**Hand-over note: crawling robotic scorpion toy**

I visited a toy maker that wants a self-running scorpion for children of eight and up. It is switched on, put on a floor or table, and walks off on its legs with no remote control. The pincers hang loose. The tail stands arched over the back, and should bob and sway with the walk. They plan 300,000 a year, in five see-through colours, with the works showing.

What they need:

- As it stands, wherever it was stopped, it fits a pack space 125 mm long, 105 mm wide and 85 mm high.
- No more than 50 g with cells.
- It covers a metre of smooth floor in 15 seconds or less.
- The body clears floor joints and crumbs 2 mm high.
- 4.5 V supply, about 0.23 W when walking, from cells that any corner shop sells. One set gives at least an hour of play.
- When it meets a wall it turns away by itself.
- Children will hold it back with the power on. A minute of that must not damage the drive.
- It will fall off tables, 0.85 m onto a hard floor.
- EN 71-1 and EN IEC 62115 apply. The cells may be reached only with a tool, and no loose screw may be left over when they are changed.

It is used indoors, dry, among dust and carpet fluff.

The maker builds drives and bodies on separate lines, so a drive must be something they can run, test and carry across by itself.

They have moulding, mould making, printing, welding and assembly lines of their own. Around them are the usual suppliers: machined and die-cast parts, springs, pressings, wire parts, rubber, circuit boards, motors, switches and fasteners.

## Design

## What the walk asks of the drive

At 45 g the toy weighs 0.44 N. A metre in 15 s is 67 mm/s. The feet must lift over crumbs, so the body rises and falls by about 5 mm at each step. If the feet lift about 5.6 mm per radian of crank at the steepest point, lifting alone takes 0.44 × 5.6 = 2.5 mN m. With friction I estimate 4 mN m to start and 2.2 on average, still to be tested.

## Main choices

| Question | Taken | Alternative | Why it loses |
|---|---|---|---|
| Gait | Six legs in two tripods | Four legs in diagonal pairs | Stands on two feet at each step and tips |
| Leg motion | Ball hip, inner end carried round by a crank | Flat linkage | Needs at least one more link per leg to lift the foot |
| Reduction | Crown gear and spur gears | Worm, about 40% efficient | With cells down to 3 V: 0.20 × 30.2 × 0.4 = 2.4 mN m, under the 4 needed |
| Supply | Three LR44, flat in a row | Three AAA, about 34 g | 39 g of toy plus 34 g is 73 g |
| Tail | Five links on a hinged root | One rigid arch on that hinge | Bobs but cannot sway |

Stacked as a roll, the LR44 cells need 11.6 mm of height. Flat, with 0.4 mm above and below for contacts, they need 6.2. That keeps the hips at 16.8 mm above the floor.

## A leg that sweeps and lifts from one crank

Each leg has a 5.2 mm ball held in the housing seam. Its inner end sits in a socket 1.5 mm off the crank's axis, so the leg describes a cone: ±12° at front and rear, ±15° in the middle. Sweep and lift come from the same turn. A 1.8 mm pin under the ball runs in a 1.9 mm slot and stops the leg spinning.

Over a tripod the feet sweep about 11 mm on average. Front and rear of one side run with the middle of the other.

## Thirty to one between two plates

The flat motor is 8 × 6 × 15 mm. Laid lengthwise, its 6 mm width fits between side plates 6.4 mm apart. Laid across, can and shaft would need 18 mm and push the hips outward.

The stages are 9:30 on the crown, 10:34 to a cross shaft, and 9:24 to the cranks, 30.2:1 in all. The first two use module 0.3. The crank rows use 0.4, because they take blows from the legs. On each side an end pinion drives the front and middle cranks, and an idler carries the motion to the rear one.

| | Need at the cranks | Available at 75% efficiency |
|---|---|---|
| Walking, 50 mA | 2.2 mN m (estimate) | 0.0032 × (0.050 − 0.016) × 30.2 × 0.75 = 2.5 mN m |
| Starting, fresh cells | 4 mN m (estimate) | 7.4 mN m at 0.118 A |
| Starting, cells at 3 V | 4 mN m (estimate) | 4.6 mN m |

The motor turns at about 7,760 rpm under load, so the cranks turn at 257 rpm. If one held leg takes the whole 7.4 mN m, its crank tooth carries 7.4 / 4.8 = 1.5 N. That is about 8 MPa on a tooth 1.6 mm wide, low for acetal. The weak cells cannot strip the gears of a held leg, so there is no clutch. A leg forced round by hand loads them harder, and that is to be tested.

Steel runs in the plates with 0.06 mm of play, acetal axles with 0.1 mm. Plain bores are enough at these loads.

## A drive that travels alone

Two gearbox halves press together round the motor, and a cover on four pegs closes each side. The motor's tags stay open at the back, so the unit runs on a bench supply. A pin through each crank into its plate sets the tripods while the end pinion is pressed on. Mortises in the belly and clasps in the chassis locate the closed unit.

## Pincers and tail

The pincers swing ±25° on posts, between stops. A wall pushes one aside and the blade steers the nose away. The tail root lies on a shelf and can be thrown up 8°. Each further joint is a flatted ball in a flared slot, which limits sway to 10–13° each way and nod to 7–10°. The balls are wider than the slots, so the four hollow sections are moulded in halves and welded over them.

## Materials and processes at 300,000 a year

| Pieces | Material | Process and what it asks |
|---|---|---|
| Belly, battery door | Clear PC | Moulded; studs melted over the contacts |
| Chassis, legs, pincers, tail, stinger | Tinted PC | Moulded, colour in the resin; draft, and walls of about 1.4 to 1.6 mm where a piece is hollow |
| Shell | Tinted ABS, transparent grade (MABS) | Moulded in a polished tool |
| Gearbox halves | PA6 | Moulded; bearing holes on one mould side, so their centres hold |
| Gear covers | Transparent nylon | Moulded in a polished tool; bearing holes on one mould side here too |
| Gears | Acetal | Moulded; pressed bores 2% under the shaft |
| Cross shaft, crown pin | Stainless steel 304 | Headed from wire, knurled |
| Contacts | Nickel-plated spring steel, 0.15 mm | Progressive die |

PC is tough and lets the inside be seen. Acetal running in nylon wears better than either on itself. The motor, capacitor, slide switch, cells, insulating film, screws and nut are bought.

## Leads and the battery door

One loop runs from the plus contact through the switch and motor to the minus contact. Three 0.6 mm leads are soldered. Forks on the floor nip the red and blue ones and hold them clear of the gears. A capacitor lies across the motor.

The door hooks in at the front and closes with one M1.6 screw. Its 1.2 mm neck sits in a 1.4 mm hole that the thread cannot fall through, so it stays with the door. Partitions keep the cans apart.

## Assembly and service

1. Stake the contacts, the door's bridge with its film on top, lay the leads, and fit the nut and switch in the belly.
2. Build and test the drive, lower it in and solder its leads.
3. Tip each leg into its crank, then drop its ball into the seat.
4. Screw on the chassis at the front and run the legs on a bench supply.
5. Weld the tail from the tip down and lay its root in the cradle.
6. Drop on the pincers, bring the shell in from the front under the tail, lower it and drive three screws from below.
7. Fit cells and door.

The user changes only cells. A broken tail link means a new tail.

## Check against the brief

| Target | Verdict |
|---|---|
| 125 × 105 × 85 mm | Met: about 108 long with the pincers forward, 93 wide over the whole stride, 76 high with the body at its highest |
| 50 g | Met: 45 g with cells |
| 1 m in 15 s | To be tested: 11 × 2 × 4.3 = 95 mm/s without slip |
| 2 mm clearance | To be tested: 3.45 mm nominal, about 2.3 estimated with hip and crank play taken up, before any sag of polyurethane legs |
| 4.5 V, 0.23 W | Voltage met, from LR44 cells, which corner shops commonly sell. Power to be tested: 4.5 × 0.05 = 0.23 W at the motor's rated 50 mA, but polyurethane legs may rub more and draw more |
| One hour | To be tested: 0.12 Ah / 0.05 A = 2.4 h nominal, but button cells give less at this current |
| Turns from walls; tail moves | To be tested |
| Held for a minute | Teeth met: about 8 MPa, where acetal yields at about 60; motor heat to be tested |
| 0.85 m fall | Missed on one foot or the sting: at a leg's 7 N, stopping takes 0.44 × 850 / 7 = 53 mm of give. The rest to be tested |
| EN 71-1, EN IEC 62115 | Tool-only door and captive screw provided; the rest to be tested |
| Five see-through colours, works showing | Met: tinted resin gives the colours, and cells, leads and drive unit show. Covers in PA6 would hide most of the gears, so they are of transparent nylon: 6 cranks, 2 end pinions and 2 idlers show behind them, 10 of the 13 gears. The other 3 turn between the plates. It is a dearer resin, whose wear against acetal is to be tested |
| Dust and carpet fluff | To be tested: the flat covers shield the crank gears from the side only, and the hip seats lie open at the leg windows |
| Drive tested alone | Met |

**Weak spots, all still open:**

- A middle leg's neck is near yield at 7 N on the foot: 7 × 27 / 3.2 mm³ = 59 MPa. A thicker neck needs a larger hip.
- The sting's neck allows only about 4 N, because the section that holds it is slender. For the fall, legs and stinger must be moulded in a springy, see-through polyurethane that folds and recovers. Drop and walking tests must settle the grade, as softer legs sag into the 2 mm clearance and may rub more in their sockets. It has to fold in a fall, yet sag by no more than 2.3 − 2 = 0.3 mm under the toy's weight. The model below still has these parts in PC; the polyurethane must be in before release.
- Middle and rear legs pass closely, an estimated 0.8 mm with all play taken up. In polyurethane they also bend, so the walking tests must show that they still pass without touching. If they touch, the rear blades must be angled further back.
- The middle cell can tilt. Two rests keep its plus rim only about 0.14 mm off the bridge to its minus cap. A touch would short the cell, which can then heat up, leak or burst, so a polyimide film 0.05 mm thick covers the door's bridge under that rim and leaves the sprung leaves bare. The heads of the bridge's studs hold it. The film leaves 0.14 − 0.05 = 0.09 mm; this gap needs checking on first mouldings, and the film's hold through many cell changes is to be tested.

design.py (build123d, millimetres) builds the pieces and their assembly, and ends with product, the parts list, where each made piece names the folder of its shop programs. Part 1 of 2:

FILE: design.py
"""Self-running toy scorpion: one motor, six crank-driven legs, loose pincers and a jointed tail.

The head points to -y, the scorpion's own left is +x. Housing pieces are drawn where they sit.
"""
import functools
import math

from build123d import *


UP = (Align.CENTER, Align.CENTER, Align.MIN)
DOWN = (Align.CENTER, Align.CENTER, Align.MAX)
SIDES = (1, -1)  # left, right
DRAFT = 1

# ---- Housing
WALL, THIN, KEEL_T = 1.6, 1.2, 1.05  # outer walls; floor, ribs and plates; under the cells
DOOR_Z, FLOOR_Z, CHINE_Z, SEAM_Z, DECK_Z, HUMP_Z = 3.45, 10.7, 13.2, 16.8, 21.4, 26.7
FLOOR_TOP = FLOOR_Z + THIN
FRONT_Y, REAR_Y = -26, 27.4
SEAM_PLAN = [(7, FRONT_Y), (14, -20.5), (17, -15.7), (18, -8), (17.2, 0), (15, 16.2), (11.5, 22.5), (5.5, REAR_Y)]
FLOOR_PLAN = [(6.9, FRONT_Y + 0.2), (12.6, -21.3), (14.4, -14), (14.4, -6), (11.8, 15), (10.7, 22), (5.3, REAR_Y - 0.2)]
DOOR_FRONT = FRONT_Y + WALL + 0.1
DOOR_RIM_PLAN = [(7, DOOR_FRONT), (12.2, -20.9), (14.2, -14), (14.2, -6), (11.6, 15), (6, 22)]
DOOR_BOW_PLAN, DOOR_FLAT_PLAN = [(3.8, -20.5), (7.8, -16.3)], [(7.2, -2), (6.5, 13.5), (3, 19)]
HUMP_FOOT_PLAN = [(7.2, -18), (10, -15), (10, 17), (6.4, 24.8)]
HUMP_TOP_PLAN = [(4.6, -16.6), (6.2, -14.6), (6.2, 20.4), (4.8, 23.8)]
JOWL_X, JOWL_Z, JOWL_TOP = 2.5, 18.2, (7.2, -24.9)  # the facets on the chassis' front corners
TAB_X, TAB_W, LEDGE_Z, HOOK, DOOR_SLANT = 5.1, 3, 14.5, 0.8, 8  # the door's two hooks and their windows; they pass at that slant
SCREW_D, SCREW_L, LONG_SCREW_L, PC_PILOT_D, ABS_PILOT_D = 1.7, 6, 14, 1.45, 1.35  # thread-forming
SCREW_Z, BOSS_Z, BOSS_D, REAR_BOSS_D, WELL_D = 13.2, 14.4, 3.6, 4.1, 3.5  # head's seat, foot of the bosses
FRONT_SCREWS, NOSE_SCREW = [(s * 9.6, -19.6) for s in SIDES], (0, -22.95)
REAR_SCREWS = [(s * 7.85, 20.6) for s in SIDES]  # through the chassis into the shell
BOSSES = [(at, BOSS_D) for at in (*FRONT_SCREWS, NOSE_SCREW)] + [(at, REAR_BOSS_D) for at in REAR_SCREWS]
DOOR_SCREW, DOOR_SCREW_Z, DOOR_SCREW_D = (0, 20.2), 9.3, 1.6
DOOR_SCREW_L, DOOR_SCREW_NECK, CAPTIVE_D = 4, 2.3, 1.4
NUT_AF, NUT_H = 3.2, 1.3  # ISO 4032 M1.6
WALL_RIBS = [(16.2, -6.6), (14.6, 6.6)]  # their outer ends, between the legs
SIDE_RIBS, SIDE_RIB = [(17.8, -6.6), (16.2, 6.6), (13.3, 19)], (1.2, 1)  # outside, across the seam
LEAD_X, LEAD_D, FORK_D, FORKS_Y = -1.4, 0.6, 1.3, (-5, 8.4, 14)
FORK_NIP = 0.1  # on the lead's insulation
FORK_PITCH = LEAD_D - FORK_NIP + FORK_D
RETURN_X = LEAD_X + FORK_PITCH
CLASPS_Y = (-9, 9)
HUB_STRAIN = 0.02  # of an acetal hub on its knurl
PEG_PRESS, PIN_PRESS, SLIP = 0.04, 0.02, 0.12  # on the diameter: the gearbox's pegs, the crown's pin; what only locates
HOLD_GAP = 0.15  # over what a closing half only keeps in place

# ---- Top shell
RIM_Z, LAND = 22.3, 0.7
LIP, WING, SHOULDER, CREST = (7.8, -30.2), (18.6, 2.8), (8.2, 0, 33.3), (0, 11.2, 35.7)
BROW_Y, BROW_STEP = -11, 0.4
FACE_CURVE = [(LIP[1], 23.5), (-21, 27.7), (BROW_Y, 30.6)]
CHIN, CHIN_Z = [(0, -28.2), (5.4, -26.4)], 21.2  # the V-shaped rib under the lip: its rear face
HOOD_TIP, HOOD_CORNER = (0, 33.5, 33.8), (10, 25.1)
HOOD_RIM = [(15, -3), (18, 2.6), (17.2, 8.3), (15, 14.4), HOOD_CORNER]
HOOD_TOP = [(0, 7, 34.2), (6.2, -3, 30.8), (7.6, 20.5, 32.5), HOOD_TIP]

# ---- Gear train
FINE, COARSE = 0.3, 0.4  # modules: the two fast stages on steel pins; the crank rows, which take the legs' blows
PRESSURE, SHIFT, BACKLASH = 20, 0.3, 0.2  # pinions are shifted out and wheels in; both in modules
MOTOR_TEETH, CROWN_TEETH, CROWN_PINION_TEETH, WHEEL_TEETH, PINION_TEETH, CRANK_TEETH = 9, 30, 10, 34, 9, 24
RATIO = CROWN_TEETH / MOTOR_TEETH * WHEEL_TEETH / CROWN_PINION_TEETH * CRANK_TEETH / PINION_TEETH
FACE = 1.6
MESH = COARSE * (PINION_TEETH + CRANK_TEETH) / 2
PINION_RISE = 90 / (PINION_TEETH + CRANK_TEETH)  # so far above their line, an odd pinion sets two cranks just half a turn apart
IDLER_Y, SHAFT_Z = MESH * math.cos(math.radians(PINION_RISE)), SEAM_Z + MESH * math.sin(math.radians(PINION_RISE))
SHAFT_Y = -IDLER_Y
CRANK_Y = {"front": 2 * SHAFT_Y, "middle": 0, "rear": 2 * IDLER_Y}
CROWN_MESH, CROWN_RISE = FINE * (CROWN_PINION_TEETH + WHEEL_TEETH) / 2, 23
CROWN_Y = SHAFT_Y + CROWN_MESH * math.cos(math.radians(CROWN_RISE))
MOTOR_Z = SHAFT_Z + CROWN_MESH * math.sin(math.radians(CROWN_RISE))
PLAY = 0.15  # at thrust faces, and in the loose joints of pincers and tail
PIN_PLAY, AXLE_PLAY = 0.06, 0.1  # on the diameter: steel in plastic, acetal in nylon. Opened by them, each mesh keeps a contact ratio over 1.15
PLATE_IN = 3.2
PLATE_OUT = PLATE_IN + THIN
GEAR_X = PLATE_OUT + PLAY
COVER_X = GEAR_X + FACE + PLAY
SHAFT_D, PIN_D, AXLE_D, IDLER_AXLE_D, JOURNAL_D = 1.5, 1, 2, 1.5, 7.2
SHAFT_L, PIN_L, SHAFT_EDGE, PIN_EDGE = 2 * (GEAR_X + FACE), 2 * PLATE_OUT, 0.2, 0.1
WHEEL_X, WHEEL_HUB = 1.2, 1.6
CROWN_BACK, CROWN_FACE_R, CROWN_HUB_D = -2.65, (4.45, 5.1), 4  # from the motor's axis; where its teeth begin and end
CROWN_ROOT, CROWN_TIP = (-FINE * (MOTOR_TEETH / 2 + SHIFT + depth) for depth in (1.25, -1))
CROWN_ENDS = (CROWN_BACK, PLATE_IN - 0.2)  # the tooth force holds it on a boss of the right plate, which sets the depth of the mesh
THRUST_D, THRUST_H = 2.2, PLATE_IN + CROWN_BACK - 0.02  # that boss; the stub of the crown's gate turns free round it
GATE_WELL_D, GATE_WELL_H = 2.3, 0.35  # keeps the stub of an end pinion's gate off the cover
IDLER_AXLE_L = THIN + PLAY - 0.2  # each end stops short in its bore, which leaves room for the gate's stub
THROW, SOCKET_X, SOCKET_PLAY, SOCKET_MOUTH_D = 1.5, 6.7, 0.08, 3
TIMING_R, TIMING_D = 2.25, 0.9
GEARBOX_Y = (-15.8, 21.6)
TENONS_Y, TENON_L = (-11.5, 14.5), 3
GEARBOX_PEGS, GEARBOX_PEG_D = [(-13.6, 22), (11.2, 14.1)], 1.2
COVER_PEGS, COVER_RIM = [(y, z) for y in (SHAFT_Y, IDLER_Y) for z in (13.3, 20.75)], 0.9

# ---- Motor, switch, cells
MOTOR_Y, MOTOR_D, MOTOR_FLATS, MOTOR_L, MOTOR_SHAFT_D, MOTOR_SHAFT_L = 5.3, 8, 6, 15, 0.8, 3
MOTOR_TAG_X, MOTOR_TAG_L, MOTOR_PINION_L, MOTOR_NIP = 1.4, 1.6, 2.35, 0.01
SWITCH_Y, SWITCH_L, SWITCH_W, SWITCH_H, SWITCH_TRAVEL, SWITCH_PITCH = 24.2, 8.5, 3.7, 3.5, 2, 2.5
LEVER_L, LEVER_W, LEVER_OUT = 2, 1.5, 3
CELL_D, CELL_H, CELL_POCKET_D = 11.6, 5.4, 11.8  # IEC LR44
CELL_GAP, CELL_PITCH = 0.4, 12.5  # the gap, over and under, holds the contacts
CELL_Z = DOOR_Z + KEEL_T + CELL_GAP
CELL_Y = [-1 + k * CELL_PITCH for k in (-1, 0, 1)]
POCKET_H, PARTITION_W, PARTITION_Z = 2.9, 4, CELL_Z + 0.2
REST_D, REST_H, REST_R, REST_ANGLE = 1.4, 0.5, 5.2, 39  # under the middle cell's rim, from its centre
POLE_X, POLE_MARK = 8.6, (2.2, 0.7, 0.3)

# ---- Contacts: each strip is a run of (straight length, bend angle)
STRIP, STRIP_R = 0.15, 0.9
BAR_W, BAR_L, LEAF_W, TAG_W = 2.6, 11.6, 3, 1.6
BRIDGE_W, BRIDGE_SLOT = 4.2, (PARTITION_W + 0.4, 1.6)
FILM_W, FILM_T = BRIDGE_W + 0.2, 0.05  # insulates the door's bridge from the middle cell's plus rim
STAKE_X, PLUS_STAKE_X, STAKE_D, STAKE_HOLE_D = 4.7, 1.8, 1.1, 1.2
STAKE_HEAD_D, DOOR_STAKE_HEAD_D, STAKE_HEAD_H = 1.8, 2.1, 0.45
DIMPLE_D, DIMPLE_H, DIMPLE_AT, LEAF_L, LEAF_RISE = 0.6, 0.1, 4.6, 5.5, 1.8
BRIDGE_LEAF, MINUS_LEAF = ([(flat, LEAF_RISE), (LEAF_L, 0)] for flat in (2.35, 1.55))
MINUS_TAG = [(1.45, -90), (2, 0)]
PLUS_LEAF = [(2.7, -97), (2.35, 60), (1.4, 0)]  # with no cell in, its flared end still stands outside the cell's outline
PLUS_TAG = [(1.45, 90), (1, 0)]
LEAF_FREE, PLUS_FREE = 10, 15  # each is formed so many degrees further than it sits, and presses with about 2 N
PLUS_BAR_L = 5.8
ROOF_BRIDGE_Y, DOOR_BRIDGE_Y = CELL_Y[0] + CELL_PITCH / 2, CELL_Y[1] + CELL_PITCH / 2
MINUS_Y, PLUS_Y = CELL_Y[2] - 3.9, CELL_Y[0] - 2.5

# ---- Legs. Outlines lie in the blade's plane: outward from its root, and up from the hip.
BALL_D, NECK_D, NECK_R, COLLAR_D, TIP_BALL_D = 5.2, 3.2, 0.5, 3.9, 2.3
STUB_END_D = {"front": 1.8, "middle": 1.4, "rear": 1.8}  # the middle one leans furthest in its socket's mouth
GUIDE_D, GUIDE_L, GUIDE_PLAY, HIP_PLAY = 1.8, 3.8, 0.1, 0.06
HIP_BLOCK = (3.4, 7.6)
SLOT_END = 0.1  # outward from a rear hip, where the floor of its guide slot ends
BLADE_ROOT, BLADE_EDGE = 3.1, 0.4
BLADE_T = {  # height and thickness: the foot, the swelling at the spur, the shin, the thigh, the top
    "front": [(-18.5, 1.8), (-10, 3.1), (-5.5, 2.8), (0, 3.5), (9, 3.2)],
    "middle": [(-18, 2), (-5, 3.2), (0, 3.4), (6, 3.5), (26, 2)],
    "rear": [(-20.5, 1.8), (-11.5, 3.1), (-6.5, 2.8), (0, 3.5), (9, 2.9)],
}
SWING = {"front": 12, "middle": 15, "rear": 12}  # half angle of the cone that the crank gives
HIP_X = {k: SOCKET_X + THROW / math.tan(math.radians(a)) for k, a in SWING.items()}
PHASE = {"front": -1, "middle": 1, "rear": -1}  # 1: the left leg stands swept back, the right one forward
BLADE_YAW = {"front": -22, "middle": 0, "rear": 10}
BLADE_ROLL = {"front": -18, "middle": 4, "rear": 30}
BLADES = {
    "front": dict(
        back=[(0, -1.5), (0, 1.6), (1.6, 2.6), (5.7, 3.6), (8.4, 5.7), (11.4, 7), (15.8, 7.8)],
        shin=[(17.4, 4), (22.6, -5.8), (26.5, -17.35)],
        belly=[(24.2, -17.35), (22, -13.3), (19.7, -10.1), (19.7, -7.1), (16.9, -1.8), (14.6, 1.1), (8.7, 2.2), (6.2, 0.5)],
        window=[(8.3, 3.9), (14, 6.2), (14.8, 2.7)], marks=[(22.2, -10.2), (16.2, 1.8)]),
    "middle": dict(
        back=[(0, -1.5), (0, 1.5), (3.4, 1.8), (12, 8.8), (16.6, 24.6), (18.7, 21.7), (19, 18)],
        shin=[(20, 14.9), (25.6, -2.4), (27.7, -16.75)],
        belly=[(25.4, -16.75), (24.1, -10.2), (22.5, -3.9), (23.1, -2.1), (20.9, 2.4), (18.8, 5.3), (13.6, 6.3), (4.4, -0.8)],
        window=[(16.5, 15.6), (14.3, 8.6), (20.2, 7.8)], marks=[(16.9, 17.6), (21.8, 5.3), (24.4, -3.8), (12.9, 7.8)]),
    "rear": dict(
        back=[(0, -1.5), (0, 1.6), (0.9, 3.1), (2.6, 4.7), (5.5, 6.4), (10.1, 7.7)],
        shin=[(11.4, 3.9), (15.5, -7.5), (17.2, -18.85)],
        belly=[(14.9, -18.85), (12.8, -15), (11, -11.7), (11.7, -8.6), (9.8, -3.8), (8.3, 0.8), (3.6, 1.1)],
        window=[(3.4, 3.3), (8.4, 6), (9, 2.4)], marks=[(13.9, -13.1)]),
}
MARK_D, MARK_DEPTH = 2, 0.1  # ejector marks

# ---- Pincers. Rows from the post: x, y, heading, width, top, underside.
PINCER_POST, PINCER_POST_D, PINCER_EYE_D = (7, -20.4), 1.8, 4.2
PINCER_Z, PINCER_WAIST_Z = DECK_Z + 0.1, 23.6
PINCER_ROOM_D = 8  # under the shell, for the eye and the tab's whole swing
PINCER_ROWS = [(7, -1.2, 52, 6.2, 27.3, 21.7), (10.6, -5.1, 37, 5.6, 27.8, 22.3), (13.6, -10.4, 22, 4.1, 27.5, 22.8),
               (15, -16.1, 4, 2.9, 26.5, 23), (14.8, -22, -8, 1.7, 25.1, 23.1)]
PINCER_TEETH = [(13.7, -16.2), (14, -19)]
PINCER_SWING, FINGER_WAY, FINGER_W, STOP_R, STOP_D = 25, 208, 1.8, 3.3, 2

# ---- Tail. Joints: y, z and the tail's direction. Sections: (height, width) at both ends, and the joining ring.
TAIL_JOINTS = [(30, 23.7, 0), (47.8, 27.9, 35), (57.2, 40.2, 80), (52.4, 56.3, 127), (37, 66, 165), (23.6, 67.4, 183)]
TAIL_SIZES = [((10.8, 13.6), (9, 13)), ((8.8, 13), (7.2, 12.6)), ((7.4, 11.6), (5.8, 9)), ((5.9, 8.8), (4.9, 6.1)), ((4.5, 4.7), (2.9, 3.4))]
TAIL_RINGS = [(7.2, 5.6), (7.6, 5.4), (6.8, 3.8), (7.6, 3.6)]  # from the section's start, diameter
TAIL_HOLLOW = [11.4, 7.6, 10.8, 7.6]  # where the hollow ends
TAIL_WALL, TAIL_GAP, TAIL_BEVEL = 1.4, 0.5, 2.3
PIVOT_IN, CUP_CORE_D = 3.2, 2.2
KNUCKLES = [(5.2, 3.6, 3.2), (5, 3.2, 3.1), (4.4, 2.7, 2.8), (3.7, 2.1, 2.5)]  # ball, across its flats, neck's width
END_WALL, NECK_FLARE = 2.5, 0.3  # where a section's hollow begins; how far a neck widens each way at its root
DIRECTOR, WELD_BEAD, WELD_IN = (0.5, 0.3), (0.48, 0.16), 0.65  # width and height as moulded, as welded; from the skin
TAIL_SWAY, TAIL_POSE = [13, 10, 10, 10], [13, -1, 7, 0]  # each way; as it stands
TAIL_NOD = [8, -10, -10, -7]  # from the stop on which its weight lays each section; plus curls the tail
ROOT_PIVOT, ROOT_BOB, ROOT_W, ROOT_PIN_D, CHEEK_T = (27.2, 24.2), 8, 4.2, 2.2, 1.7
SHELF_HALF, CHEEK_TOP = ROOT_W / 2 + PLAY + CHEEK_T, ROOT_PIVOT[1] + ROOT_PIN_D / 2 + 0.3
STINGER_W = 3.4
STINGER_BACK = [(23, 68.9), (19.4, 69.4), (15, 69.6), (11.8, 67.8), (9.4, 64), (8.3, 59.4), (8.7, 55.8), (9.7, 53.2)]
STINGER_BELLY = [(10.5, 53.2), (11.8, 56.2), (14.2, 60.1), (18.2, 63.7), (23, 66)]
STINGER_EYE = [[(20.4, 68), (15.6, 68.3), (12.6, 66.7), (10.4, 63), (9.7, 58.6)], [(11.7, 58.6), (15.6, 63.4), (20.6, 66.3)]]


def polar(r, angle):
    return Vector(r * math.cos(math.radians(angle)), r * math.sin(math.radians(angle)))


def level(plan, z, inset=0.0):
    """A plan's corners at height z, drawn in towards the middle."""
    return [(x - inset, y - inset * y / REAR_Y, z) for x, y in plan]


def faceted(corners, wall=0.0, open_to=()):
    """The convex body on the left corners and their mirror images; with a wall, the room inside it, open where a face looks along open_to."""
    with BuildPart() as hull:
        ConvexPolyhedron(sorted({(s * x, y, z) for x, y, z in corners for s in SIDES}))
    with BuildPart() as body:
        Box(200, 200, 200)
        for facet in hull.faces():
            way = facet.normal_at()
            is_open = any(way.dot(Vector(o).normalized()) > 0.9999 for o in open_to)
            split(bisect_by=Plane(facet.center(), z_dir=way).offset(0.5 if is_open else -wall), keep=Keep.BOTTOM)
    return body.part


def post(at, z0, z1, d):
    """A drafted round post or core pin, d across at z0 and slimmer towards z1."""
    slim = abs(z1 - z0) * math.tan(math.radians(DRAFT * 0.6))
    return Solid.make_cone(d / 2, d / 2 - slim, abs(z1 - z0), Plane((*at, z0), z_dir=(0, 0, z1 - z0)))


def rib(at, z0, z1, size):
    """A drafted rib of that size at z1, thicker towards its root at z0."""
    grow = 2 * abs(z1 - z0) * math.tan(math.radians(DRAFT * 0.6))
    with BuildPart() as block:
        for z, more in ((z0, grow), (z1, 0)):
            with BuildSketch(Plane((*at, z))):
                Rectangle(size[0] + more, size[1] + more)
        loft(ruled=True)
    return block.part


def across(x, y, z, side=1):
    """The plane of a gear: its z runs across the body, outward on that side."""
    return Plane((side * x, y, z), x_dir=(0, 1, 0), z_dir=(side, 0, 0))


HIPS = [(kind, side, (side * HIP_X[kind], y)) for kind, y in CRANK_Y.items() for side in SIDES]


# ---------------------------------------------------------------- housing
@functools.cache
def belly_body(wall=0.0):
    corners = level(SEAM_PLAN, SEAM_Z) + level(SEAM_PLAN, CHINE_Z, 0.12) + level(FLOOR_PLAN, FLOOR_Z)
    return faceted(corners, wall, [(0, 0, 1), (0, 0, -1)] if wall else [])


@functools.cache
def door_body(wall=0.0):
    corners = level(DOOR_RIM_PLAN, FLOOR_Z) + level(DOOR_RIM_PLAN, FLOOR_Z - LAND, 0.03)
    corners += level(DOOR_BOW_PLAN, DOOR_Z + CELL_GAP) + level(DOOR_FLAT_PLAN, DOOR_Z)
    return faceted(corners, wall, [(0, 0, 1)] if wall else [])


@functools.cache
def chassis_body(wall=0.0):
    top_plan = [(JOWL_X, FRONT_Y), *SEAM_PLAN[1:]]
    band = level(SEAM_PLAN, SEAM_Z) + level(top_plan, DECK_Z - 0.5, 0.15) + level(top_plan, DECK_Z, 0.6)
    band += level(SEAM_PLAN[:1], JOWL_Z, 0.05) + level([JOWL_TOP], DECK_Z)
    hump = level(HUMP_FOOT_PLAN, SEAM_Z + 1, -0.15) + level(HUMP_FOOT_PLAN, DECK_Z) + level(HUMP_TOP_PLAN, HUMP_Z)
    return faceted(band, wall, [(0, 0, -1)] if wall else []) + faceted(hump, wall, [(0, 0, -1)] if wall else [])


def hip_blocks(root_z):
    """The blocks that carry the half sockets of the hips, from the root to the seam."""
    return [rib(at, root_z, SEAM_Z, HIP_BLOCK) for _, _, at in HIPS]


def side_ribs(z):
    return [rib((s * x, y), SEAM_Z, z, SIDE_RIB) for x, y in SIDE_RIBS for s in SIDES]


@functools.cache
def hip_seats():
    """What the hip balls and the swinging necks take out of both housing halves."""
    with BuildPart() as seats:
        for kind, side, (x, y) in HIPS:
            waist, reach = NECK_D / 2 + HIP_PLAY + NECK_R / 4, HIP_BLOCK[0] / 2 + 0.3
            mouth = waist + reach * math.tan(math.radians(SWING[kind] + 1))
            with Locations(across(abs(x), y, SEAM_Z, side)):
                Sphere(BALL_D / 2 + HIP_PLAY)
                Cone(waist, mouth, reach, align=UP)
                Cone(mouth, waist, reach, align=DOWN)
    return seats.part


def gear_room(pitch_d, x, y, z, side=1):
    """Room for a gear whose inner face stands at x."""
    return Solid.make_cylinder(pitch_d / 2 + 0.48, FACE + 0.4, across(x - 0.2, y, z, side))


def cover_outline(more=0.0):
    """A gear cover seen from outside, about the middle crank's axis: round over the end cranks, square on the floor."""
    r = JOURNAL_D / 2 + COVER_RIM + more
    with BuildSketch() as outline:
        SlotCenterToCenter(2 * CRANK_Y["rear"], 2 * r)
        Rectangle(2 * (CRANK_Y["rear"] + r), SEAM_Z - FLOOR_TOP, align=(Align.CENTER, Align.MAX))
        with Locations(*[(y, z - SEAM_Z) for y, z in COVER_PEGS if z > SEAM_Z]):
            Circle(GEARBOX_PEG_D / 2 + 0.75 + more)
    return outline.sketch


@functools.cache
def drive_room():
    """What the cranks and their covers take out of both housing halves."""
    with BuildPart() as room:
        extrude(across(COVER_X - PLAY, 0, SEAM_Z) * cover_outline(SLIP), amount=THIN + PLAY + SLIP)
        add([gear_room(COARSE * CRANK_TEETH, GEAR_X, y, SEAM_Z) for y in CRANK_Y.values()])
        mirror(about=Plane.YZ)
    return room.part


def leg_windows(z):
    """Openings in the side walls, from the seam to z, flared for the legs' sweep."""
    with BuildPart() as windows:
        for kind, y in CRANK_Y.items():
            start, half, fore = HIP_X[kind] + HIP_BLOCK[0] / 2 + 0.1, 2.9, math.tan(math.radians(BLADE_YAW[kind]))
            flare = half + 5 * math.tan(math.radians(SWING[kind]))
            with BuildSketch(Plane.XY.offset(SEAM_Z + math.copysign(0.1, SEAM_Z - z))):
                Polygon((start, y - half), (start + 5, y - flare + 5 * min(fore, 0)), (start + 5, y + flare + 5 * max(fore, 0)), (start, y + half), align=None)
            extrude(amount=math.copysign(abs(z - SEAM_Z) + 0.1, z - SEAM_Z), taper=DRAFT)
        mirror(about=Plane.YZ)
    return windows.part


def stake(at, z, way, staked, head_d=STAKE_HEAD_D, held=STRIP):
    """A stud for a contact strip: as moulded, or with its end melted down to a head."""
    proud = STAKE_HEAD_H * (head_d / STAKE_D) ** 2
    with BuildPart() as stud:
        with Locations(Plane((*at, z), z_dir=(0, 0, way))):
            Cylinder(STAKE_D / 2, held + (STAKE_HEAD_H if staked else proud), align=UP)
            if staked:
                with Locations((0, 0, held)):
                    Cylinder(head_d / 2, STAKE_HEAD_H, align=UP)
    return stud.part


def belly_recesses():
    """What is formed from below: the wells of the screws' heads and the channels under the hook windows."""
    wells = [post(at, FLOOR_Z - 0.5, SCREW_Z, WELL_D + 0.06) for at, _ in BOSSES]
    return wells + [rib((s * TAB_X, FRONT_Y - 0.7), FLOOR_Z - 0.5, LEDGE_Z - 1, (TAB_W + 0.2, 2)) for s in SIDES]


def make_belly(staked=True):
    with BuildPart() as inner:
        add(hip_blocks(FLOOR_Z))
        add([post(at, FLOOR_Z, BOSS_Z + 1, d + 2 * THIN + 0.1) for at, d in BOSSES])
        add(post(DOOR_SCREW, FLOOR_Z, FLOOR_TOP + NUT_H, NUT_AF + 2.8))
        add(rib((0, SWITCH_Y), FLOOR_Z, FLOOR_TOP + 2.2, (SWITCH_L + 2 * THIN, SWITCH_W + 2 * THIN)))
        add([rib((s * (x - 0.7), y), FLOOR_Z, SEAM_Z, (3.4, THIN + 0.04)) for x, y in WALL_RIBS for s in SIDES])
        with Locations((0, 0, FLOOR_Z)):
            Box(40, 60, THIN, align=UP)
    with BuildPart() as belly:
        add(belly_body())
        add(belly_body(WALL) - inner.part, mode=Mode.SUBTRACT)
        add(side_ribs(CHINE_Z))
        add(hip_seats(), mode=Mode.SUBTRACT)
        add(leg_windows(SEAM_Z - 2.9), mode=Mode.SUBTRACT)
        add([drive_room(), gear_room(FINE * WHEEL_TEETH, WHEEL_X, SHAFT_Y, SHAFT_Z)], mode=Mode.SUBTRACT)
        # the wall ribs run on above the seam, inside the chassis
        add([rib((s * (x - 1.3), y), SEAM_Z, SEAM_Z + 1.4, (2.1, THIN)) for x, y in WALL_RIBS for s in SIDES])
        # forks nip both leads and hold them on the floor, clear of the gears
        prongs = [(LEAD_X + k * FORK_PITCH, y) for y in FORKS_Y for k in (-0.5, 0.5, 1.5) if k < 1 or y > MINUS_Y]
        add([post(at, FLOOR_TOP, FLOOR_TOP + 1.5, FORK_D) for at in prongs])
        # slots for the guide pins, which keep the legs upright
        for _, _, (x, y) in HIPS:
            with BuildSketch(Plane.XZ.offset(-y)):
                with Locations((x, SEAM_Z)):
                    Circle(GUIDE_L + 0.2)
                    Rectangle(HIP_BLOCK[0] + 0.6, 3 * GUIDE_L, mode=Mode.INTERSECT)
            extrude(amount=(GUIDE_D + GUIDE_PLAY) / 2, both=True, mode=Mode.SUBTRACT)
        # the rear slots run out through the sloping flank, and end square to leave it a blunt edge
        with Locations(*[(s * (HIP_X["rear"] + SLOT_END + HIP_BLOCK[0] / 2), CRANK_Y["rear"], SEAM_Z) for s in SIDES]):
            Box(HIP_BLOCK[0], GUIDE_D + GUIDE_PLAY, SEAM_Z - FLOOR_Z, align=DOWN, mode=Mode.SUBTRACT)
        # screw seats, with sockets that locate the bosses above
        add(belly_recesses(), mode=Mode.SUBTRACT)
        for at, d in BOSSES:
            with Locations((*at, BOSS_Z)):
                Cone(d / 2 + 0.08, d / 2 + 0.2, SEAM_Z - BOSS_Z, align=UP, mode=Mode.SUBTRACT)
                Cylinder(SCREW_D / 2 + 0.15, 3, mode=Mode.SUBTRACT)
        # windows and slots for the door's hooks
        with Locations(*[(s * TAB_X, FRONT_Y, LEDGE_Z) for s in SIDES]):
            Box(TAB_W + 0.3, 2 * WALL + 0.4, 3, align=UP, mode=Mode.SUBTRACT)
        add([rib((s * TAB_X, DOOR_FRONT + (THIN + HOOK) / 2 + 0.25), SEAM_Z, FLOOR_Z - 0.1, (TAB_W + 0.2, THIN + HOOK + 0.5)) for s in SIDES], mode=Mode.SUBTRACT)
        # pockets for the door's nut and the switch
        with BuildSketch(Plane((*DOOR_SCREW, FLOOR_TOP))):
            RegularPolygon((NUT_AF + SLIP) / 2, 6, major_radius=False)
            with Locations((0, 2)):
                Rectangle(1.8, 2)
        extrude(amount=3, mode=Mode.SUBTRACT)
        with Locations((*DOOR_SCREW, FLOOR_TOP)):
            Cylinder(DOOR_SCREW_D / 2 + 0.15, 3, mode=Mode.SUBTRACT)
        add(rib((0, SWITCH_Y), SEAM_Z, FLOOR_TOP, (SWITCH_L + 0.15, SWITCH_W + 0.15)), mode=Mode.SUBTRACT)
        with Locations((0, SWITCH_Y, FLOOR_TOP)):
            Box(LEVER_L + SWITCH_TRAVEL + 1, LEVER_W + 1, 3, mode=Mode.SUBTRACT)
        # mortises for the gearbox, and ways for the end contacts
        with Locations(*[(s * (PLATE_IN + THIN / 2), y, FLOOR_TOP) for s in SIDES for y in TENONS_Y]):
            Box(THIN + SLIP, TENON_L + SLIP, 3, mode=Mode.SUBTRACT)
        add(rib((0, PLUS_Y - PLUS_LEAF[0][0] - 0.3), SEAM_Z, FLOOR_Z - 0.1, (LEAF_W + 0.4, 2)), mode=Mode.SUBTRACT)
        # three pockets for LR44 cells, with partitions of their full height, which keep the cans apart
        with BuildSketch(Plane.XY.offset(FLOOR_Z)):
            with Locations(*[(0, y) for y in CELL_Y]):
                Circle(CELL_POCKET_D / 2 + THIN)
            with Locations(*[(0, CELL_Y[0] + (k - 0.5) * CELL_PITCH) for k in range(4)]):
                Rectangle(20, BAR_W + 0.5, mode=Mode.SUBTRACT)
            for y, width in ((ROOF_BRIDGE_Y, BRIDGE_W), (MINUS_Y, BAR_W)):
                with Locations((0, y)):
                    Rectangle(20, width + 0.4, mode=Mode.SUBTRACT)
        extrude(amount=-POCKET_H)
        add([rib((0, y), FLOOR_Z, PARTITION_Z, (PARTITION_W - 0.1, BRIDGE_SLOT[1] - 0.15)) for y in (ROOF_BRIDGE_Y, DOOR_BRIDGE_Y)])
        add([post((0, y), CELL_Z, FLOOR_Z, CELL_POCKET_D + 0.12) for y in CELL_Y], mode=Mode.SUBTRACT)
        add(rib((0, MINUS_Y - MINUS_TAG[0][0] - 0.6), CELL_Z, FLOOR_TOP + 0.1, (TAG_W + 0.2, 1.7)), mode=Mode.SUBTRACT)  # for the minus tag
        # beside each pocket, the pole that faces the door
        for k, y in enumerate(CELL_Y):
            with Locations(*[(s * POLE_X, y, FLOOR_Z) for s in SIDES]):
                for turn in ((90,) if k % 2 else (0, 90)):
                    Box(*POLE_MARK, rotation=(0, 0, turn), align=DOWN)
        for s in SIDES:
            add([stake((s * STAKE_X, y), FLOOR_Z, -1, staked) for y in (ROOF_BRIDGE_Y, MINUS_Y)])
            add(stake((s * PLUS_STAKE_X, PLUS_Y), FLOOR_TOP, 1, staked))
    return belly.part


def door_scoop():
    return post(DOOR_SCREW, DOOR_Z - 0.5, DOOR_SCREW_Z, WELL_D + 0.12)


def make_battery_door(staked=True):
    with BuildPart() as room:  # deeper along the keel, where the cells lie
        add(door_body(KEEL_T))
        add(rib((0, 0), FLOOR_Z + 1, DOOR_Z, (CELL_POCKET_D + 0.2, 60)), mode=Mode.INTERSECT)
        add(door_body(WALL))
    with BuildPart() as inner:
        with Locations((0, CELL_Y[0], CELL_Z)):
            Cylinder(CELL_D / 2 - 1, 2, align=DOWN)
        add(post(DOOR_SCREW, DOOR_Z, FLOOR_Z, WELL_D + 2.15))
        for s in SIDES:
            add(rib((s * TAB_X, DOOR_FRONT), FLOOR_Z - 4, FLOOR_Z, (TAB_W, 2 * THIN + 0.2)))
    with BuildPart() as door:
        add(door_body())
        add(room.part - inner.part, mode=Mode.SUBTRACT)
        add(door_scoop(), mode=Mode.SUBTRACT)
        # the screw's thread is driven through this hole once, and stays captive behind it
        with Locations((*DOOR_SCREW, FLOOR_Z)):
            CounterBoreHole(CAPTIVE_D / 2, DOOR_SCREW_D / 2 + 0.15, 0.6, 3)
        # two hooks
        under, top = LEDGE_Z + HOLD_GAP, LEDGE_Z + 1.5
        for s in SIDES:
            add(rib((s * TAB_X, DOOR_FRONT + THIN / 2 + 0.06), FLOOR_Z, top, (TAB_W - 0.1, THIN)))
            with BuildSketch(Plane.YZ.offset(s * TAB_X)):
                Polygon((DOOR_FRONT + 0.3, under), (DOOR_FRONT + 0.3, top), (DOOR_FRONT - HOOK, top), (DOOR_FRONT - HOOK, under + 0.1),
                        (DOOR_FRONT - HOOK + 0.15, under), align=None)
            extrude(amount=TAB_W / 2 - 0.05, both=True)
            with BuildSketch(Plane.YZ.offset(s * TAB_X)):  # a rib behind each runs down into the tub
                back = DOOR_FRONT + THIN
                Polygon((back - 0.2, under), (back - 0.2, FLOOR_Z - 1.5), (back + 1.1, FLOOR_Z - 2.8), (back + 0.95, FLOOR_Z), align=None)
            extrude(amount=TAB_W / 6, both=True)
        # studs for the bridge under the two rear cells, and for the film on it
        add([stake((s * STAKE_X, DOOR_BRIDGE_Y), DOOR_Z + KEEL_T, 1, staked, DOOR_STAKE_HEAD_D, STRIP + FILM_T) for s in SIDES])
        # two rests keep the middle cell's rim, which is plus, off the bridge that touches its minus cap
        rest = polar(REST_R, REST_ANGLE)
        add([post((s * rest.X, CELL_Y[1] + rest.Y), DOOR_Z + KEEL_T, DOOR_Z + KEEL_T + REST_H, REST_D) for s in SIDES])
    return door.part


def pincer_stops(side):
    turn = PINCER_SWING + math.degrees(math.asin((FINGER_W + STOP_D) / 2 / STOP_R))
    places = [Vector(PINCER_POST) + polar(STOP_R, FINGER_WAY + way * turn) for way in SIDES]
    return [(side * p.X, p.Y) for p in places]


def shell_seats():
    return [post(at, HUMP_Z, DECK_Z, BOSS_D + 0.45) for at in REAR_SCREWS]


def make_chassis():
    root_y, root_z = ROOT_PIVOT
    tail_y = TAIL_JOINTS[0][0] + TAIL_GAP
    with BuildPart() as inner:
        add(hip_blocks(DECK_Z))
        add(post(NOSE_SCREW, DECK_Z, SEAM_Z + 1, BOSS_D + 2.7))
        add([post(at, HUMP_Z, BOSS_Z, BOSS_D + 0.23) for at in FRONT_SCREWS])
        for at in REAR_SCREWS:
            add(post(at, DECK_Z, BOSS_Z, REAR_BOSS_D + 0.12))
            add(post(at, HUMP_Z, DECK_Z - WALL, REAR_BOSS_D + 2.5))
        # four clasps steady the gearbox
        for y in CLASPS_Y:
            with BuildSketch(Plane.XZ.offset(-y)):
                grip, low = PLATE_OUT + SLIP / 2, HUMP_Z - 2 * WALL
                for s in SIDES:
                    Polygon(*[(s * x, z) for x, z in ((grip, HUMP_Z), (grip, low + 0.4), (grip + 0.3, low), (grip + 3, low), (grip + 3, HUMP_Z))][::s], align=None)
            extrude(amount=THIN / 2, both=True)
        # two ribs hold the switch down
        add([rib((s * (SWITCH_L / 2 - 0.3), SWITCH_Y), HUMP_Z, FLOOR_TOP + SWITCH_H + HOLD_GAP, (THIN, 2.4)) for s in SIDES])
    with BuildPart() as below_seam:
        add(inner.part)
        split(bisect_by=Plane.XY.offset(SEAM_Z), keep=Keep.BOTTOM)
    with BuildPart() as chassis:
        add(chassis_body())
        add(chassis_body(WALL) - inner.part, mode=Mode.SUBTRACT)
        add(side_ribs(DECK_Z - 0.6))
        add(hip_seats(), mode=Mode.SUBTRACT)
        add(leg_windows(DECK_Z - 1.05), mode=Mode.SUBTRACT)
        add(drive_room(), mode=Mode.SUBTRACT)
        add(below_seam.part)
        add([post(at, BOSS_Z, DECK_Z - WALL, PC_PILOT_D + 0.04) for at in FRONT_SCREWS], mode=Mode.SUBTRACT)
        # ways for the long screws, and seats for the shell's three bosses
        add([post(at, BOSS_Z, DECK_Z, SCREW_D + 0.3) for at in REAR_SCREWS], mode=Mode.SUBTRACT)
        add(shell_seats(), mode=Mode.SUBTRACT)
        add(post(NOSE_SCREW, DECK_Z + 0.1, SEAM_Z, BOSS_D + 0.45), mode=Mode.SUBTRACT)
        # posts and stops of the pincers
        for s in SIDES:
            add(post((s * PINCER_POST[0], PINCER_POST[1]), DECK_Z, PINCER_WAIST_Z + 1.2, PINCER_POST_D))
            with Locations(*[(*at, DECK_Z - 0.5) for at in pincer_stops(s)]):
                Cylinder(STOP_D / 2, 2, align=UP)
        # the tail's cradle: its shelf is the lower stop, the cheeks' slanted ends the upper one
        with BuildSketch(Plane.YZ):
            Polygon((REAR_Y - THIN, SEAM_Z), (REAR_Y, SEAM_Z), (REAR_Y + 0.1, DECK_Z - THIN), (tail_y, DECK_Z - THIN), (tail_y, DECK_Z), (REAR_Y - THIN, DECK_Z), align=None)
        extrude(amount=SHELF_HALF, both=True)
        knee = Vector(root_y, root_z) + polar((tail_y - root_y) / math.cos(math.radians(ROOT_BOB)), 0)
        lean = math.tan(math.radians(ROOT_BOB))
        heel = root_z + 0.6
        for s in SIDES:
            with BuildSketch(Plane.YZ.offset(s * (SHELF_HALF - CHEEK_T / 2))):
                Polygon((root_y - 3.6, DECK_Z), (tail_y - 0.02, DECK_Z), (knee.X - 0.6 * lean, heel),
                        (knee.X - (CHEEK_TOP - root_z) * lean, CHEEK_TOP), (root_y - 3.6, CHEEK_TOP), align=None)
                with Locations((root_y, root_z + 2)):
                    SlotCenterToCenter(4, ROOT_PIN_D + 0.2, rotation=90, mode=Mode.SUBTRACT)
            cheek = extrude(amount=CHEEK_T, both=True, mode=Mode.PRIVATE)
            add((cheek & rib((s * (SHELF_HALF - CHEEK_T / 2), root_y), DECK_Z, CHEEK_TOP + 0.1, (CHEEK_T - 0.1, 9))) - chassis_body(WALL))
    return chassis.part


HOOD_OPENING = Vector(0, HOOD_TIP[2] - RIM_Z, HOOD_CORNER[1] - HOOD_TIP[1]).normalized()


@functools.cache
def shell_body(wall=0.0):
    """The head plate, with its curved face and its brow, overlapping the hood and its wings."""
    open_to = [(0, 0, -1), HOOD_OPENING] if wall else []
    shoulder, wing, lip = Vector(SHOULDER), Vector(*WING, RIM_Z + LAND), Vector(*LIP, RIM_Z + LAND)
    side_facet = Plane(lip, z_dir=(wing - lip).cross(shoulder - lip))
    with BuildPart() as head:
        with BuildSketch(Plane.YZ):
            with BuildLine():
                face = ThreePointArc(*[(y, z - wall * 1.1) for y, z in FACE_CURVE])
                brow = (BROW_Y + 0.2 + wall, FACE_CURVE[-1][1] + BROW_STEP - wall * 0.85)
                pate = ThreePointArc(brow, (SHOULDER[1], SHOULDER[2] - wall), (CREST[1] + 1, CREST[2] + 0.2 - wall))
                Line(face @ 1, pate @ 0)
                Polyline(pate @ 1, (CREST[1] + 3, RIM_Z - 2), (LIP[1], RIM_Z - 2), face @ 0)
            make_face()
        extrude(amount=25, both=True)
        back = Plane(shoulder, z_dir=(Vector(CREST) - shoulder).cross(Vector(0.5, 0.4, -10)) * -1)
        flank = Plane(wing, z_dir=(shoulder - wing).cross(Vector(0, 0.5, -10)) * -1)
        land = Plane(lip, z_dir=(WING[1] - LIP[1], LIP[0] - WING[0], 1))
        front = Plane((0, LIP[1] + 0.1, RIM_Z), z_dir=(0, -1, 0.03))
        for facet in (side_facet, land, front):
            split(bisect_by=facet.offset(-wall), keep=Keep.BOTTOM)
        split(bisect_by=Plane.YZ, keep=Keep.TOP)
        split(bisect_by=Plane.XY.offset(RIM_Z - (0.5 if wall else 0)), keep=Keep.TOP)
        with BuildPart(mode=Mode.SUBTRACT):  # the plate's rear edge runs from the crest to the shoulder, and on to the wing's tip
            Box(80, 80, 80)
            split(bisect_by=back.offset(-wall), keep=Keep.TOP)
            split(bisect_by=flank.offset(-wall), keep=Keep.TOP)
        mirror(about=Plane.YZ)
    hood = level(HOOD_RIM, RIM_Z) + level(HOOD_RIM[:-1], RIM_Z + LAND, 0.03) + HOOD_TOP
    return head.part + faceted(hood, wall, open_to)


def make_shell():
    root_y, _ = ROOT_PIVOT
    with BuildPart() as inner:
        add(post(NOSE_SCREW, CREST[2], RIM_Z - 1, BOSS_D + 0.45))
        add([post(at, CREST[2], RIM_Z - 1, BOSS_D + 0.35) for at in REAR_SCREWS])
        for s in SIDES:
            add(post((s * PINCER_POST[0], PINCER_POST[1]), CREST[2] - 5, PINCER_WAIST_Z + 0.2, PINCER_POST_D + 2.3))
            # keeps the tail's root in its cradle
            add(rib((s * (SHELF_HALF - CHEEK_T / 2), root_y - 0.6), CREST[2], CHEEK_TOP + HOLD_GAP, (THIN, 2.6)))
    with BuildPart() as shell:
        add(shell_body())
        add(shell_body(WALL) - inner.part, mode=Mode.SUBTRACT)
        with BuildSketch(Plane.XY.offset(CHIN_Z)):
            (_, point), (x, y) = CHIN
            Polygon((0, point), (-x, y), (-x, y - 1), (0, point - 1), (x, y - 1), (x, y), align=None)
        chin = extrude(amount=3.6, dir=(0, 0, 1), taper=-DRAFT, mode=Mode.PRIVATE)
        add(chin & (shell_body() + rib((0, 0), CHIN_Z - 0.5, RIM_Z + 0.1, (20, 80))))
        add(post(NOSE_SCREW, RIM_Z, BOSS_Z, BOSS_D + 0.16))
        add(post(NOSE_SCREW, BOSS_Z, RIM_Z + 2.8, ABS_PILOT_D + 0.06), mode=Mode.SUBTRACT)
        for at in REAR_SCREWS:
            add(post(at, RIM_Z, DECK_Z, BOSS_D + 0.07))
            add(post(at, DECK_Z, SCREW_Z + LONG_SCREW_L + 0.8, ABS_PILOT_D + 0.06), mode=Mode.SUBTRACT)
        # an arch for each pincer, and a socket over its post
        for s in SIDES:
            x, y = PINCER_POST
            with BuildSketch(Plane.XY.offset(RIM_Z - 1)):
                Polygon(*[(s * (x + u), y + v) for u, v in ((1.9, -0.9), (2.2, 2), (7, 7), (7, -7), (1.6, -5.8), (0.7, -2.8))], align=None)
            extrude(amount=10, dir=(0, 0, 1), mode=Mode.SUBTRACT)
            with Locations((s * x, y, PINCER_WAIST_Z + 0.2)):
                Cylinder(PINCER_ROOM_D / 2, 2, align=DOWN, mode=Mode.SUBTRACT)
                Cylinder((PINCER_POST_D + PLAY) / 2, 1.2, align=UP, mode=Mode.SUBTRACT)
    return shell.part


# ---------------------------------------------------------------- gear train
def involute(angle):
    return math.tan(angle) - angle


def spur(module, teeth, shift):
    """A full-depth involute gear's outline, with a tooth on +x. A quarter of the backlash comes off a pinion, the rest off its wheel."""
    pitch, angle = module * teeth / 2, math.radians(PRESSURE)
    base, root = pitch * math.cos(angle), pitch - module * (1.25 - shift)
    tip, thinning = pitch + module * (1 + shift), BACKLASH * (0.25 if shift > 0 else 0.75)

    def half(r):
        a = math.acos(min(base / r, 1))
        return math.degrees((math.pi / 2 + 2 * shift * math.tan(angle) - thinning) / teeth + involute(angle) - involute(a))

    start = max(base, root + 0.05)
    flank = [start, (start + tip) / 2, tip]
    with BuildSketch() as outline:
        with BuildLine():
            for k in range(teeth):
                at, step = 360 * k / teeth, 360 / teeth
                rise, fall = ([polar(r, at + way * half(r)) for r in flank] for way in (-1, 1))
                ThreePointArc(*rise)
                Line(rise[-1], fall[-1])
                ThreePointArc(*fall)
                Polyline(fall[0], polar(root, at + half(start)), polar(root, at + step - half(start)), polar(start, at + step - half(start)))
        make_face()
    return outline.sketch


def make_pinion(module, teeth, length, shaft_d):
    bore = shaft_d * (1 - HUB_STRAIN)
    with BuildPart() as pinion:
        extrude(spur(module, teeth, SHIFT), amount=length)
        with Locations((0, 0, length)):
            CounterSinkHole(bore / 2, bore / 2 + 0.12, length, 90)
    return pinion.part


def make_motor_pinion():
    return make_pinion(FINE, MOTOR_TEETH, MOTOR_PINION_L, MOTOR_SHAFT_D)


def make_end_pinion():
    """The well for its gate faces the cover."""
    with BuildPart() as pinion:
        add(make_pinion(COARSE, PINION_TEETH, FACE, SHAFT_D))
        Cylinder(GATE_WELL_D / 2, GATE_WELL_H, align=UP, mode=Mode.SUBTRACT)
    return pinion.part


def make_idler():
    """Its own axle runs in the side plate and in the cover."""
    with BuildPart() as idler:
        with Locations((0, 0, FACE / 2)):
            Cylinder(IDLER_AXLE_D / 2, FACE + 2 * IDLER_AXLE_L)
        chamfer(idler.edges().filter_by(GeomType.CIRCLE), 0.2)
        extrude(spur(COARSE, PINION_TEETH, SHIFT), amount=FACE)
    return idler.part

def make_shaft_wheel():
    with BuildPart() as wheel:
        extrude(spur(FINE, WHEEL_TEETH, -SHIFT), amount=FACE)
        Cylinder(SHAFT_D / 2 + 0.9, WHEEL_HUB, align=DOWN)
        with Locations(Plane((0, 0, -WHEEL_HUB), z_dir=(0, 0, -1))):
            CounterSinkHole(SHAFT_D * (1 - HUB_STRAIN) / 2, SHAFT_D / 2 + 0.1, WHEEL_HUB + FACE, 90)
    return wheel.part


def crown_half_tooth(r, z):
    """Half the thickness of a crown tooth at radius r and height z: that of the rack on which the motor's pinion rolls there."""
    rolling, angle = r * MOTOR_TEETH / CROWN_TEETH, math.radians(PRESSURE)
    flank = math.acos(FINE * MOTOR_TEETH / 2 * math.cos(angle) / rolling)
    gap = (math.pi / 2 - 2 * SHIFT * math.tan(angle)) / MOTOR_TEETH - involute(angle) + involute(flank)
    return rolling * gap - (z + rolling) * math.tan(flank) - FINE * BACKLASH * 0.75 / 2


def make_crown_gear():
    """z = 0 on the motor's axis; a gap of the crown lies on +x."""
    (inner, outer), (back, front) = CROWN_FACE_R, CROWN_ENDS
    with BuildPart() as tooth:
        for r in (inner, outer - 0.04):
            at_root, at_tip = (crown_half_tooth(r, z) for z in (CROWN_ROOT, CROWN_TIP))
            with BuildSketch(Plane.YZ.offset(r)):
                Polygon((-at_root, CROWN_ROOT), (at_root, CROWN_ROOT), (at_tip, CROWN_TIP), (-at_tip, CROWN_TIP), align=None)
        loft(ruled=True)
    with BuildPart() as crown:
        with Locations((0, 0, CROWN_BACK)):
            Cylinder(outer, CROWN_ROOT - CROWN_BACK, align=UP)
        with PolarLocations(0, CROWN_TEETH, 180 / CROWN_TEETH):
            add(tooth.part)
        with Locations((0, 0, CROWN_ROOT)):
            Cylinder(CROWN_HUB_D / 2, WHEEL_X - 0.2 - CROWN_ROOT, align=UP)
        extrude(Plane.XY.offset(WHEEL_X - 0.2) * Rot(0, 0, 180 + CROWN_RISE) * spur(FINE, CROWN_PINION_TEETH, SHIFT), amount=front - WHEEL_X + 0.2)
        with Locations((0, 0, front)):
            CounterSinkHole((PIN_D + PIN_PLAY) / 2, PIN_D / 2 + 0.15, front - back, 90)
    return crown.part


def make_crank_gear():
    """z = 0 on the inner face. The socket lies on +x, under a tooth, and the timing hole opposite."""
    centre, socket = SOCKET_X - GEAR_X, (TIP_BALL_D + SOCKET_PLAY) / 2
    floor, top = centre - socket - 0.1, COVER_X + THIN + PLAY - GEAR_X
    with BuildPart() as crank:
        extrude(spur(COARSE, CRANK_TEETH, -SHIFT), amount=FACE)
        Cylinder(JOURNAL_D / 2, top, align=UP)
        Cylinder(AXLE_D / 2, THIN + PLAY, align=DOWN)
        chamfer([*crank.edges().group_by(Axis.Z)[0], *crank.edges().group_by(Axis.Z)[-1]], 0.15)
        with Locations((THROW, 0, floor)):
            Cylinder(socket, top, align=UP, mode=Mode.SUBTRACT)
        with Locations((THROW, 0, top)):
            Cone(socket, SOCKET_MOUTH_D / 2, top - centre - 0.25, align=DOWN, mode=Mode.SUBTRACT)
        with BuildSketch(Plane.XY.offset(floor)) as hollow:
            Circle(JOURNAL_D / 2 - 0.8)
            with Locations((THROW, 0)):
                Circle(SOCKET_MOUTH_D / 2 + 0.7, mode=Mode.SUBTRACT)
            fillet(hollow.vertices().filter_by(lambda v: abs(v.Y) > 0.5), 0.55)
        extrude(amount=top - floor, mode=Mode.SUBTRACT)
        with Locations((-TIMING_R, 0, 0)):
            Cylinder(TIMING_D / 2, floor, align=UP, mode=Mode.SUBTRACT)
    return crank.part


def make_shaft(d, length, edge):
    with BuildPart() as shaft:
        Cylinder(d / 2, length)
        chamfer(shaft.edges().filter_by(GeomType.CIRCLE), edge)
    return shaft.part


def make_cross_shaft():
    """Knurled under the wheel and both end pinions."""
    return make_shaft(SHAFT_D, SHAFT_L, SHAFT_EDGE)


def make_crown_pin():
    """Knurled at the end that stands in the left plate."""
    return make_shaft(PIN_D, PIN_L, PIN_EDGE)


def motor_section(more=0.0):
    with BuildSketch() as can:
        Circle(MOTOR_D / 2 + more)
        Rectangle(MOTOR_FLATS + 2 * more, 2 * MOTOR_D, mode=Mode.INTERSECT)
    return can.sketch


MOTOR_PLACE = Plane((0, MOTOR_Y, MOTOR_Z), x_dir=(1, 0, 0), z_dir=(0, -1, 0))


def peg(plane, length):
    with BuildPart() as part:
        with Locations(plane):
            Cylinder(GEARBOX_PEG_D / 2, length, align=UP)
        chamfer(part.edges().sort_by(Axis(plane.origin, plane.z_dir))[-1], 0.2)
    return part.part


def make_gearbox_half(side):
    """A side plate with half of the motor's cradle. Two pegs and the crown's pin are pressed into the other half, and four pegs into the gear cover."""
    y0, y1 = GEARBOX_Y
    top, rear, nut_top = HUMP_Z - WALL - HOLD_GAP, MOTOR_Y + MOTOR_L, FLOOR_TOP + NUT_H + HOLD_GAP
    plate = Plane.YZ.offset(side * PLATE_IN)
    inward, outward = (-side, 0, 0), (side, 0, 0)
    with BuildPart() as half:
        with BuildSketch(plate) as outline:
            Polygon((y0, FLOOR_TOP), (y1 - 3.2, FLOOR_TOP), (y1, FLOOR_TOP + 3.2), (y1, top), (y0 + 2, top), (y0, top - 2), align=None)
            with Locations(*[(y, FLOOR_TOP) for y in TENONS_Y]):
                Rectangle(TENON_L, 2 * THIN - 0.2)
            chamfer(outline.vertices().group_by(Axis.Y)[0], 0.4)
            with Locations(*[(y, SEAM_Z) for y in CRANK_Y.values()]):
                Circle((AXLE_D + AXLE_PLAY) / 2, mode=Mode.SUBTRACT)
            # a pin through each crank's timing hole and one of these sets the two tripods half a turn apart
            with Locations(*[(y + side * PHASE[kind] * TIMING_R, SEAM_Z) for kind, y in CRANK_Y.items()]):
                Circle(TIMING_D / 2, mode=Mode.SUBTRACT)
        extrude(amount=THIN, dir=outward)
        with Locations(across(PLATE_IN, SHAFT_Y, SHAFT_Z, side).location * Rot(0, 180, 0)):
            CounterSinkHole((SHAFT_D + PIN_PLAY) / 2, SHAFT_D / 2 + 0.15, THIN, 90)
        thrust = THRUST_H if side < 0 else 0
        with Locations(across(PLATE_IN - thrust, CROWN_Y, MOTOR_Z, side).location * Rot(0, 180, 0)):
            if thrust:
                Cylinder(THRUST_D / 2, thrust, align=DOWN)
            CounterSinkHole((PIN_D - PIN_PRESS) / 2, PIN_D / 2 + 0.15, THIN + thrust, 90)
        with Locations(*[across(PLATE_OUT, *at, side) for at in COVER_PEGS]):
            Cylinder(GEARBOX_PEG_D / 2 + 0.5, COVER_X - PLATE_OUT, align=UP)
        add([peg(across(COVER_X, *at, side), THIN) for at in COVER_PEGS])
        # cradle: a rib at each end nips the can, and two posts
        with BuildSketch(plate):
            for y in (MOTOR_Y + 0.15, rear - 0.15):
                with Locations((y, top)):
                    Rectangle(2.5, MOTOR_D + 2.5, align=(Align.CENTER, Align.MAX))
            with Locations(*GEARBOX_PEGS):
                Circle(GEARBOX_PEG_D / 2 + 0.9)
        extrude(amount=PLATE_IN, dir=inward, taper=DRAFT)
        extrude(MOTOR_PLACE.offset(SLIP / 2) * motor_section(-MOTOR_NIP), amount=-MOTOR_L - SLIP, mode=Mode.SUBTRACT)
        with Locations((0, MOTOR_Y, MOTOR_Z)):  # the crown and the motor's pinion turn close to the can
            Box(2 * PLATE_IN, 4, MOTOR_FLATS - 0.6, align=(Align.CENTER, Align.MAX, Align.CENTER), mode=Mode.SUBTRACT)
        with Locations((0, rear, MOTOR_Z)):
            Box(MOTOR_FLATS - 1.6, 3, 2 * MOTOR_D, align=(Align.CENTER, Align.MIN, Align.CENTER), mode=Mode.SUBTRACT)
        with Locations(across(PLATE_OUT, IDLER_Y, SHAFT_Z, side)):
            Hole((IDLER_AXLE_D + AXLE_PLAY) / 2, PLATE_OUT)
        # a foot keeps the door's nut in its pocket; the leads run between the two feet
        with BuildSketch(Plane.YZ.offset(side * PLATE_OUT)):
            with Locations((DOOR_SCREW[1] - 0.4, nut_top)):
                Rectangle(2.2, 1.8, align=(Align.CENTER, Align.MIN))
        extrude(amount=PLATE_OUT - 1, dir=inward)
        if side > 0:
            add([peg(across(0, *at, -1), 2.2) for at in GEARBOX_PEGS])
        else:
            with Locations(*[across(0, *at) for at in GEARBOX_PEGS]):
                CounterSinkHole((GEARBOX_PEG_D - PEG_PRESS) / 2, GEARBOX_PEG_D / 2 + 0.15, 2.6, 90)
    return half.part


def make_gear_cover():
    """Shuts the gears of one side in, and carries the cranks' journals and the idler. The same piece, turned round, fits the other side."""
    with BuildPart() as cover:
        extrude(cover_outline(), amount=THIN)
        holes = [((y, SEAM_Z), JOURNAL_D + AXLE_PLAY) for y in CRANK_Y.values()] + [((y, SHAFT_Z), IDLER_AXLE_D + AXLE_PLAY) for y in (SHAFT_Y, IDLER_Y)]
        for (y, z), d in holes + [(at, GEARBOX_PEG_D - PEG_PRESS) for at in COVER_PEGS]:
            with Locations(Plane((y, z - SEAM_Z, 0), z_dir=(0, 0, -1))):
                CounterSinkHole(d / 2, d / 2 + 0.1, THIN, 90)
    return cover.part


def make_left_gearbox_half():
    return make_gearbox_half(1)


def make_right_gearbox_half():
    return make_gearbox_half(-1)


# ---------------------------------------------------------------- legs
def blade_plane(kind):
    """The blade's plane in the hip's frame, whose x runs outward along the neck and whose z is up."""
    return Pos(BLADE_ROOT, 0, 0) * Rot(0, 0, BLADE_YAW[kind]) * Rot(BLADE_ROLL[kind], 0, 0) * Plane.XZ.location


def stub_length(kind):
    return THROW / math.sin(math.radians(SWING[kind]))


@functools.cache
def make_leg(kind):
    """A left leg, lying in its blade's plane."""
    shape, stub = BLADES[kind], stub_length(kind)
    with BuildPart() as root:
        with BuildSketch(Plane.XY) as profile:
            Polygon((-stub, 0), (BLADE_ROOT + 2.2, 0), (BLADE_ROOT + 2.2, 0.5), (BLADE_ROOT + 0.1, COLLAR_D / 2), (BLADE_ROOT - 0.4, NECK_D / 2),
                    (-BLADE_ROOT + 0.4, NECK_D / 2), (-stub, STUB_END_D[kind] / 2), align=None)
            Circle(BALL_D / 2)
            fillet(profile.vertices().filter_by(lambda v: abs(v.Y - NECK_D / 2) < 0.001), NECK_R)
            with Locations((-stub, 0)):
                Circle(TIP_BALL_D / 2)
            split(bisect_by=Plane.XZ, keep=Keep.BOTTOM)
        revolve(axis=Axis.X)
        Cylinder(GUIDE_D / 2, GUIDE_L, align=DOWN)
        fillet(root.edges().group_by(Axis.Z)[0], 0.4)
    with BuildPart() as leg:
        with BuildSketch() as outline:
            with BuildLine():
                Polyline(shape["shin"][-1], *shape["belly"], *shape["back"], shape["shin"][0])
                ThreePointArc(*shape["shin"])
            make_face()
            fillet(outline.vertices(), 0.5)
            with BuildSketch(mode=Mode.SUBTRACT) as window:
                Polygon(*shape["window"], align=None)
                fillet(window.vertices(), 0.35)
        extrude(amount=NECK_D, both=True)
        # thickest at the thigh, swelling again at the spur, slimmer towards the foot and the spike's tip
        with BuildSketch(Plane.YZ):
            with BuildLine():
                flanks = [Spline(*[(v, s * t / 2) for v, t in BLADE_T[kind]]) for s in SIDES]
                for end in (0, 1):
                    Line(flanks[0] @ end, flanks[1] @ end)
            make_face()
        extrude(amount=40, both=True, mode=Mode.INTERSECT)
        fillet([e for face in leg.faces().sort_by(SortBy.AREA)[-2:] for e in face.edges()], BLADE_EDGE)
        for u, v in shape["marks"]:
            skin = min(leg.part.find_intersection_points(Axis((u, v + rim * MARK_D / 2, NECK_D), (0, 0, -1)))[0][0].Z for rim in SIDES)
            with Locations((u, v, skin - MARK_DEPTH)):
                Cylinder(MARK_D / 2, 1, align=UP, mode=Mode.SUBTRACT)
        add(blade_plane(kind).inverse() * root.part)
    return leg.part


def make_right_leg(kind):
    with BuildPart() as leg:
        mirror(make_leg(kind), about=Plane.XY)
    return leg.part


def sweep_angle(kind, side):
    return side * PHASE[kind] * SWING[kind]


def leg_place(kind, side):
    left = Plane(Pos(HIP_X[kind], CRANK_Y[kind], SEAM_Z) * Rot(0, 0, sweep_angle(kind, side)) * blade_plane(kind))
    origin, x_dir, z_dir = (Vector(side * v.X, v.Y, v.Z) for v in (left.origin, left.x_dir, left.z_dir))
    return Plane(origin, x_dir, z_dir * side).location


def crank_place(kind, side):
    return across(GEAR_X, CRANK_Y[kind], SEAM_Z, side).location * Rot(0, 0, 180 if sweep_angle(kind, side) > 0 else 0)
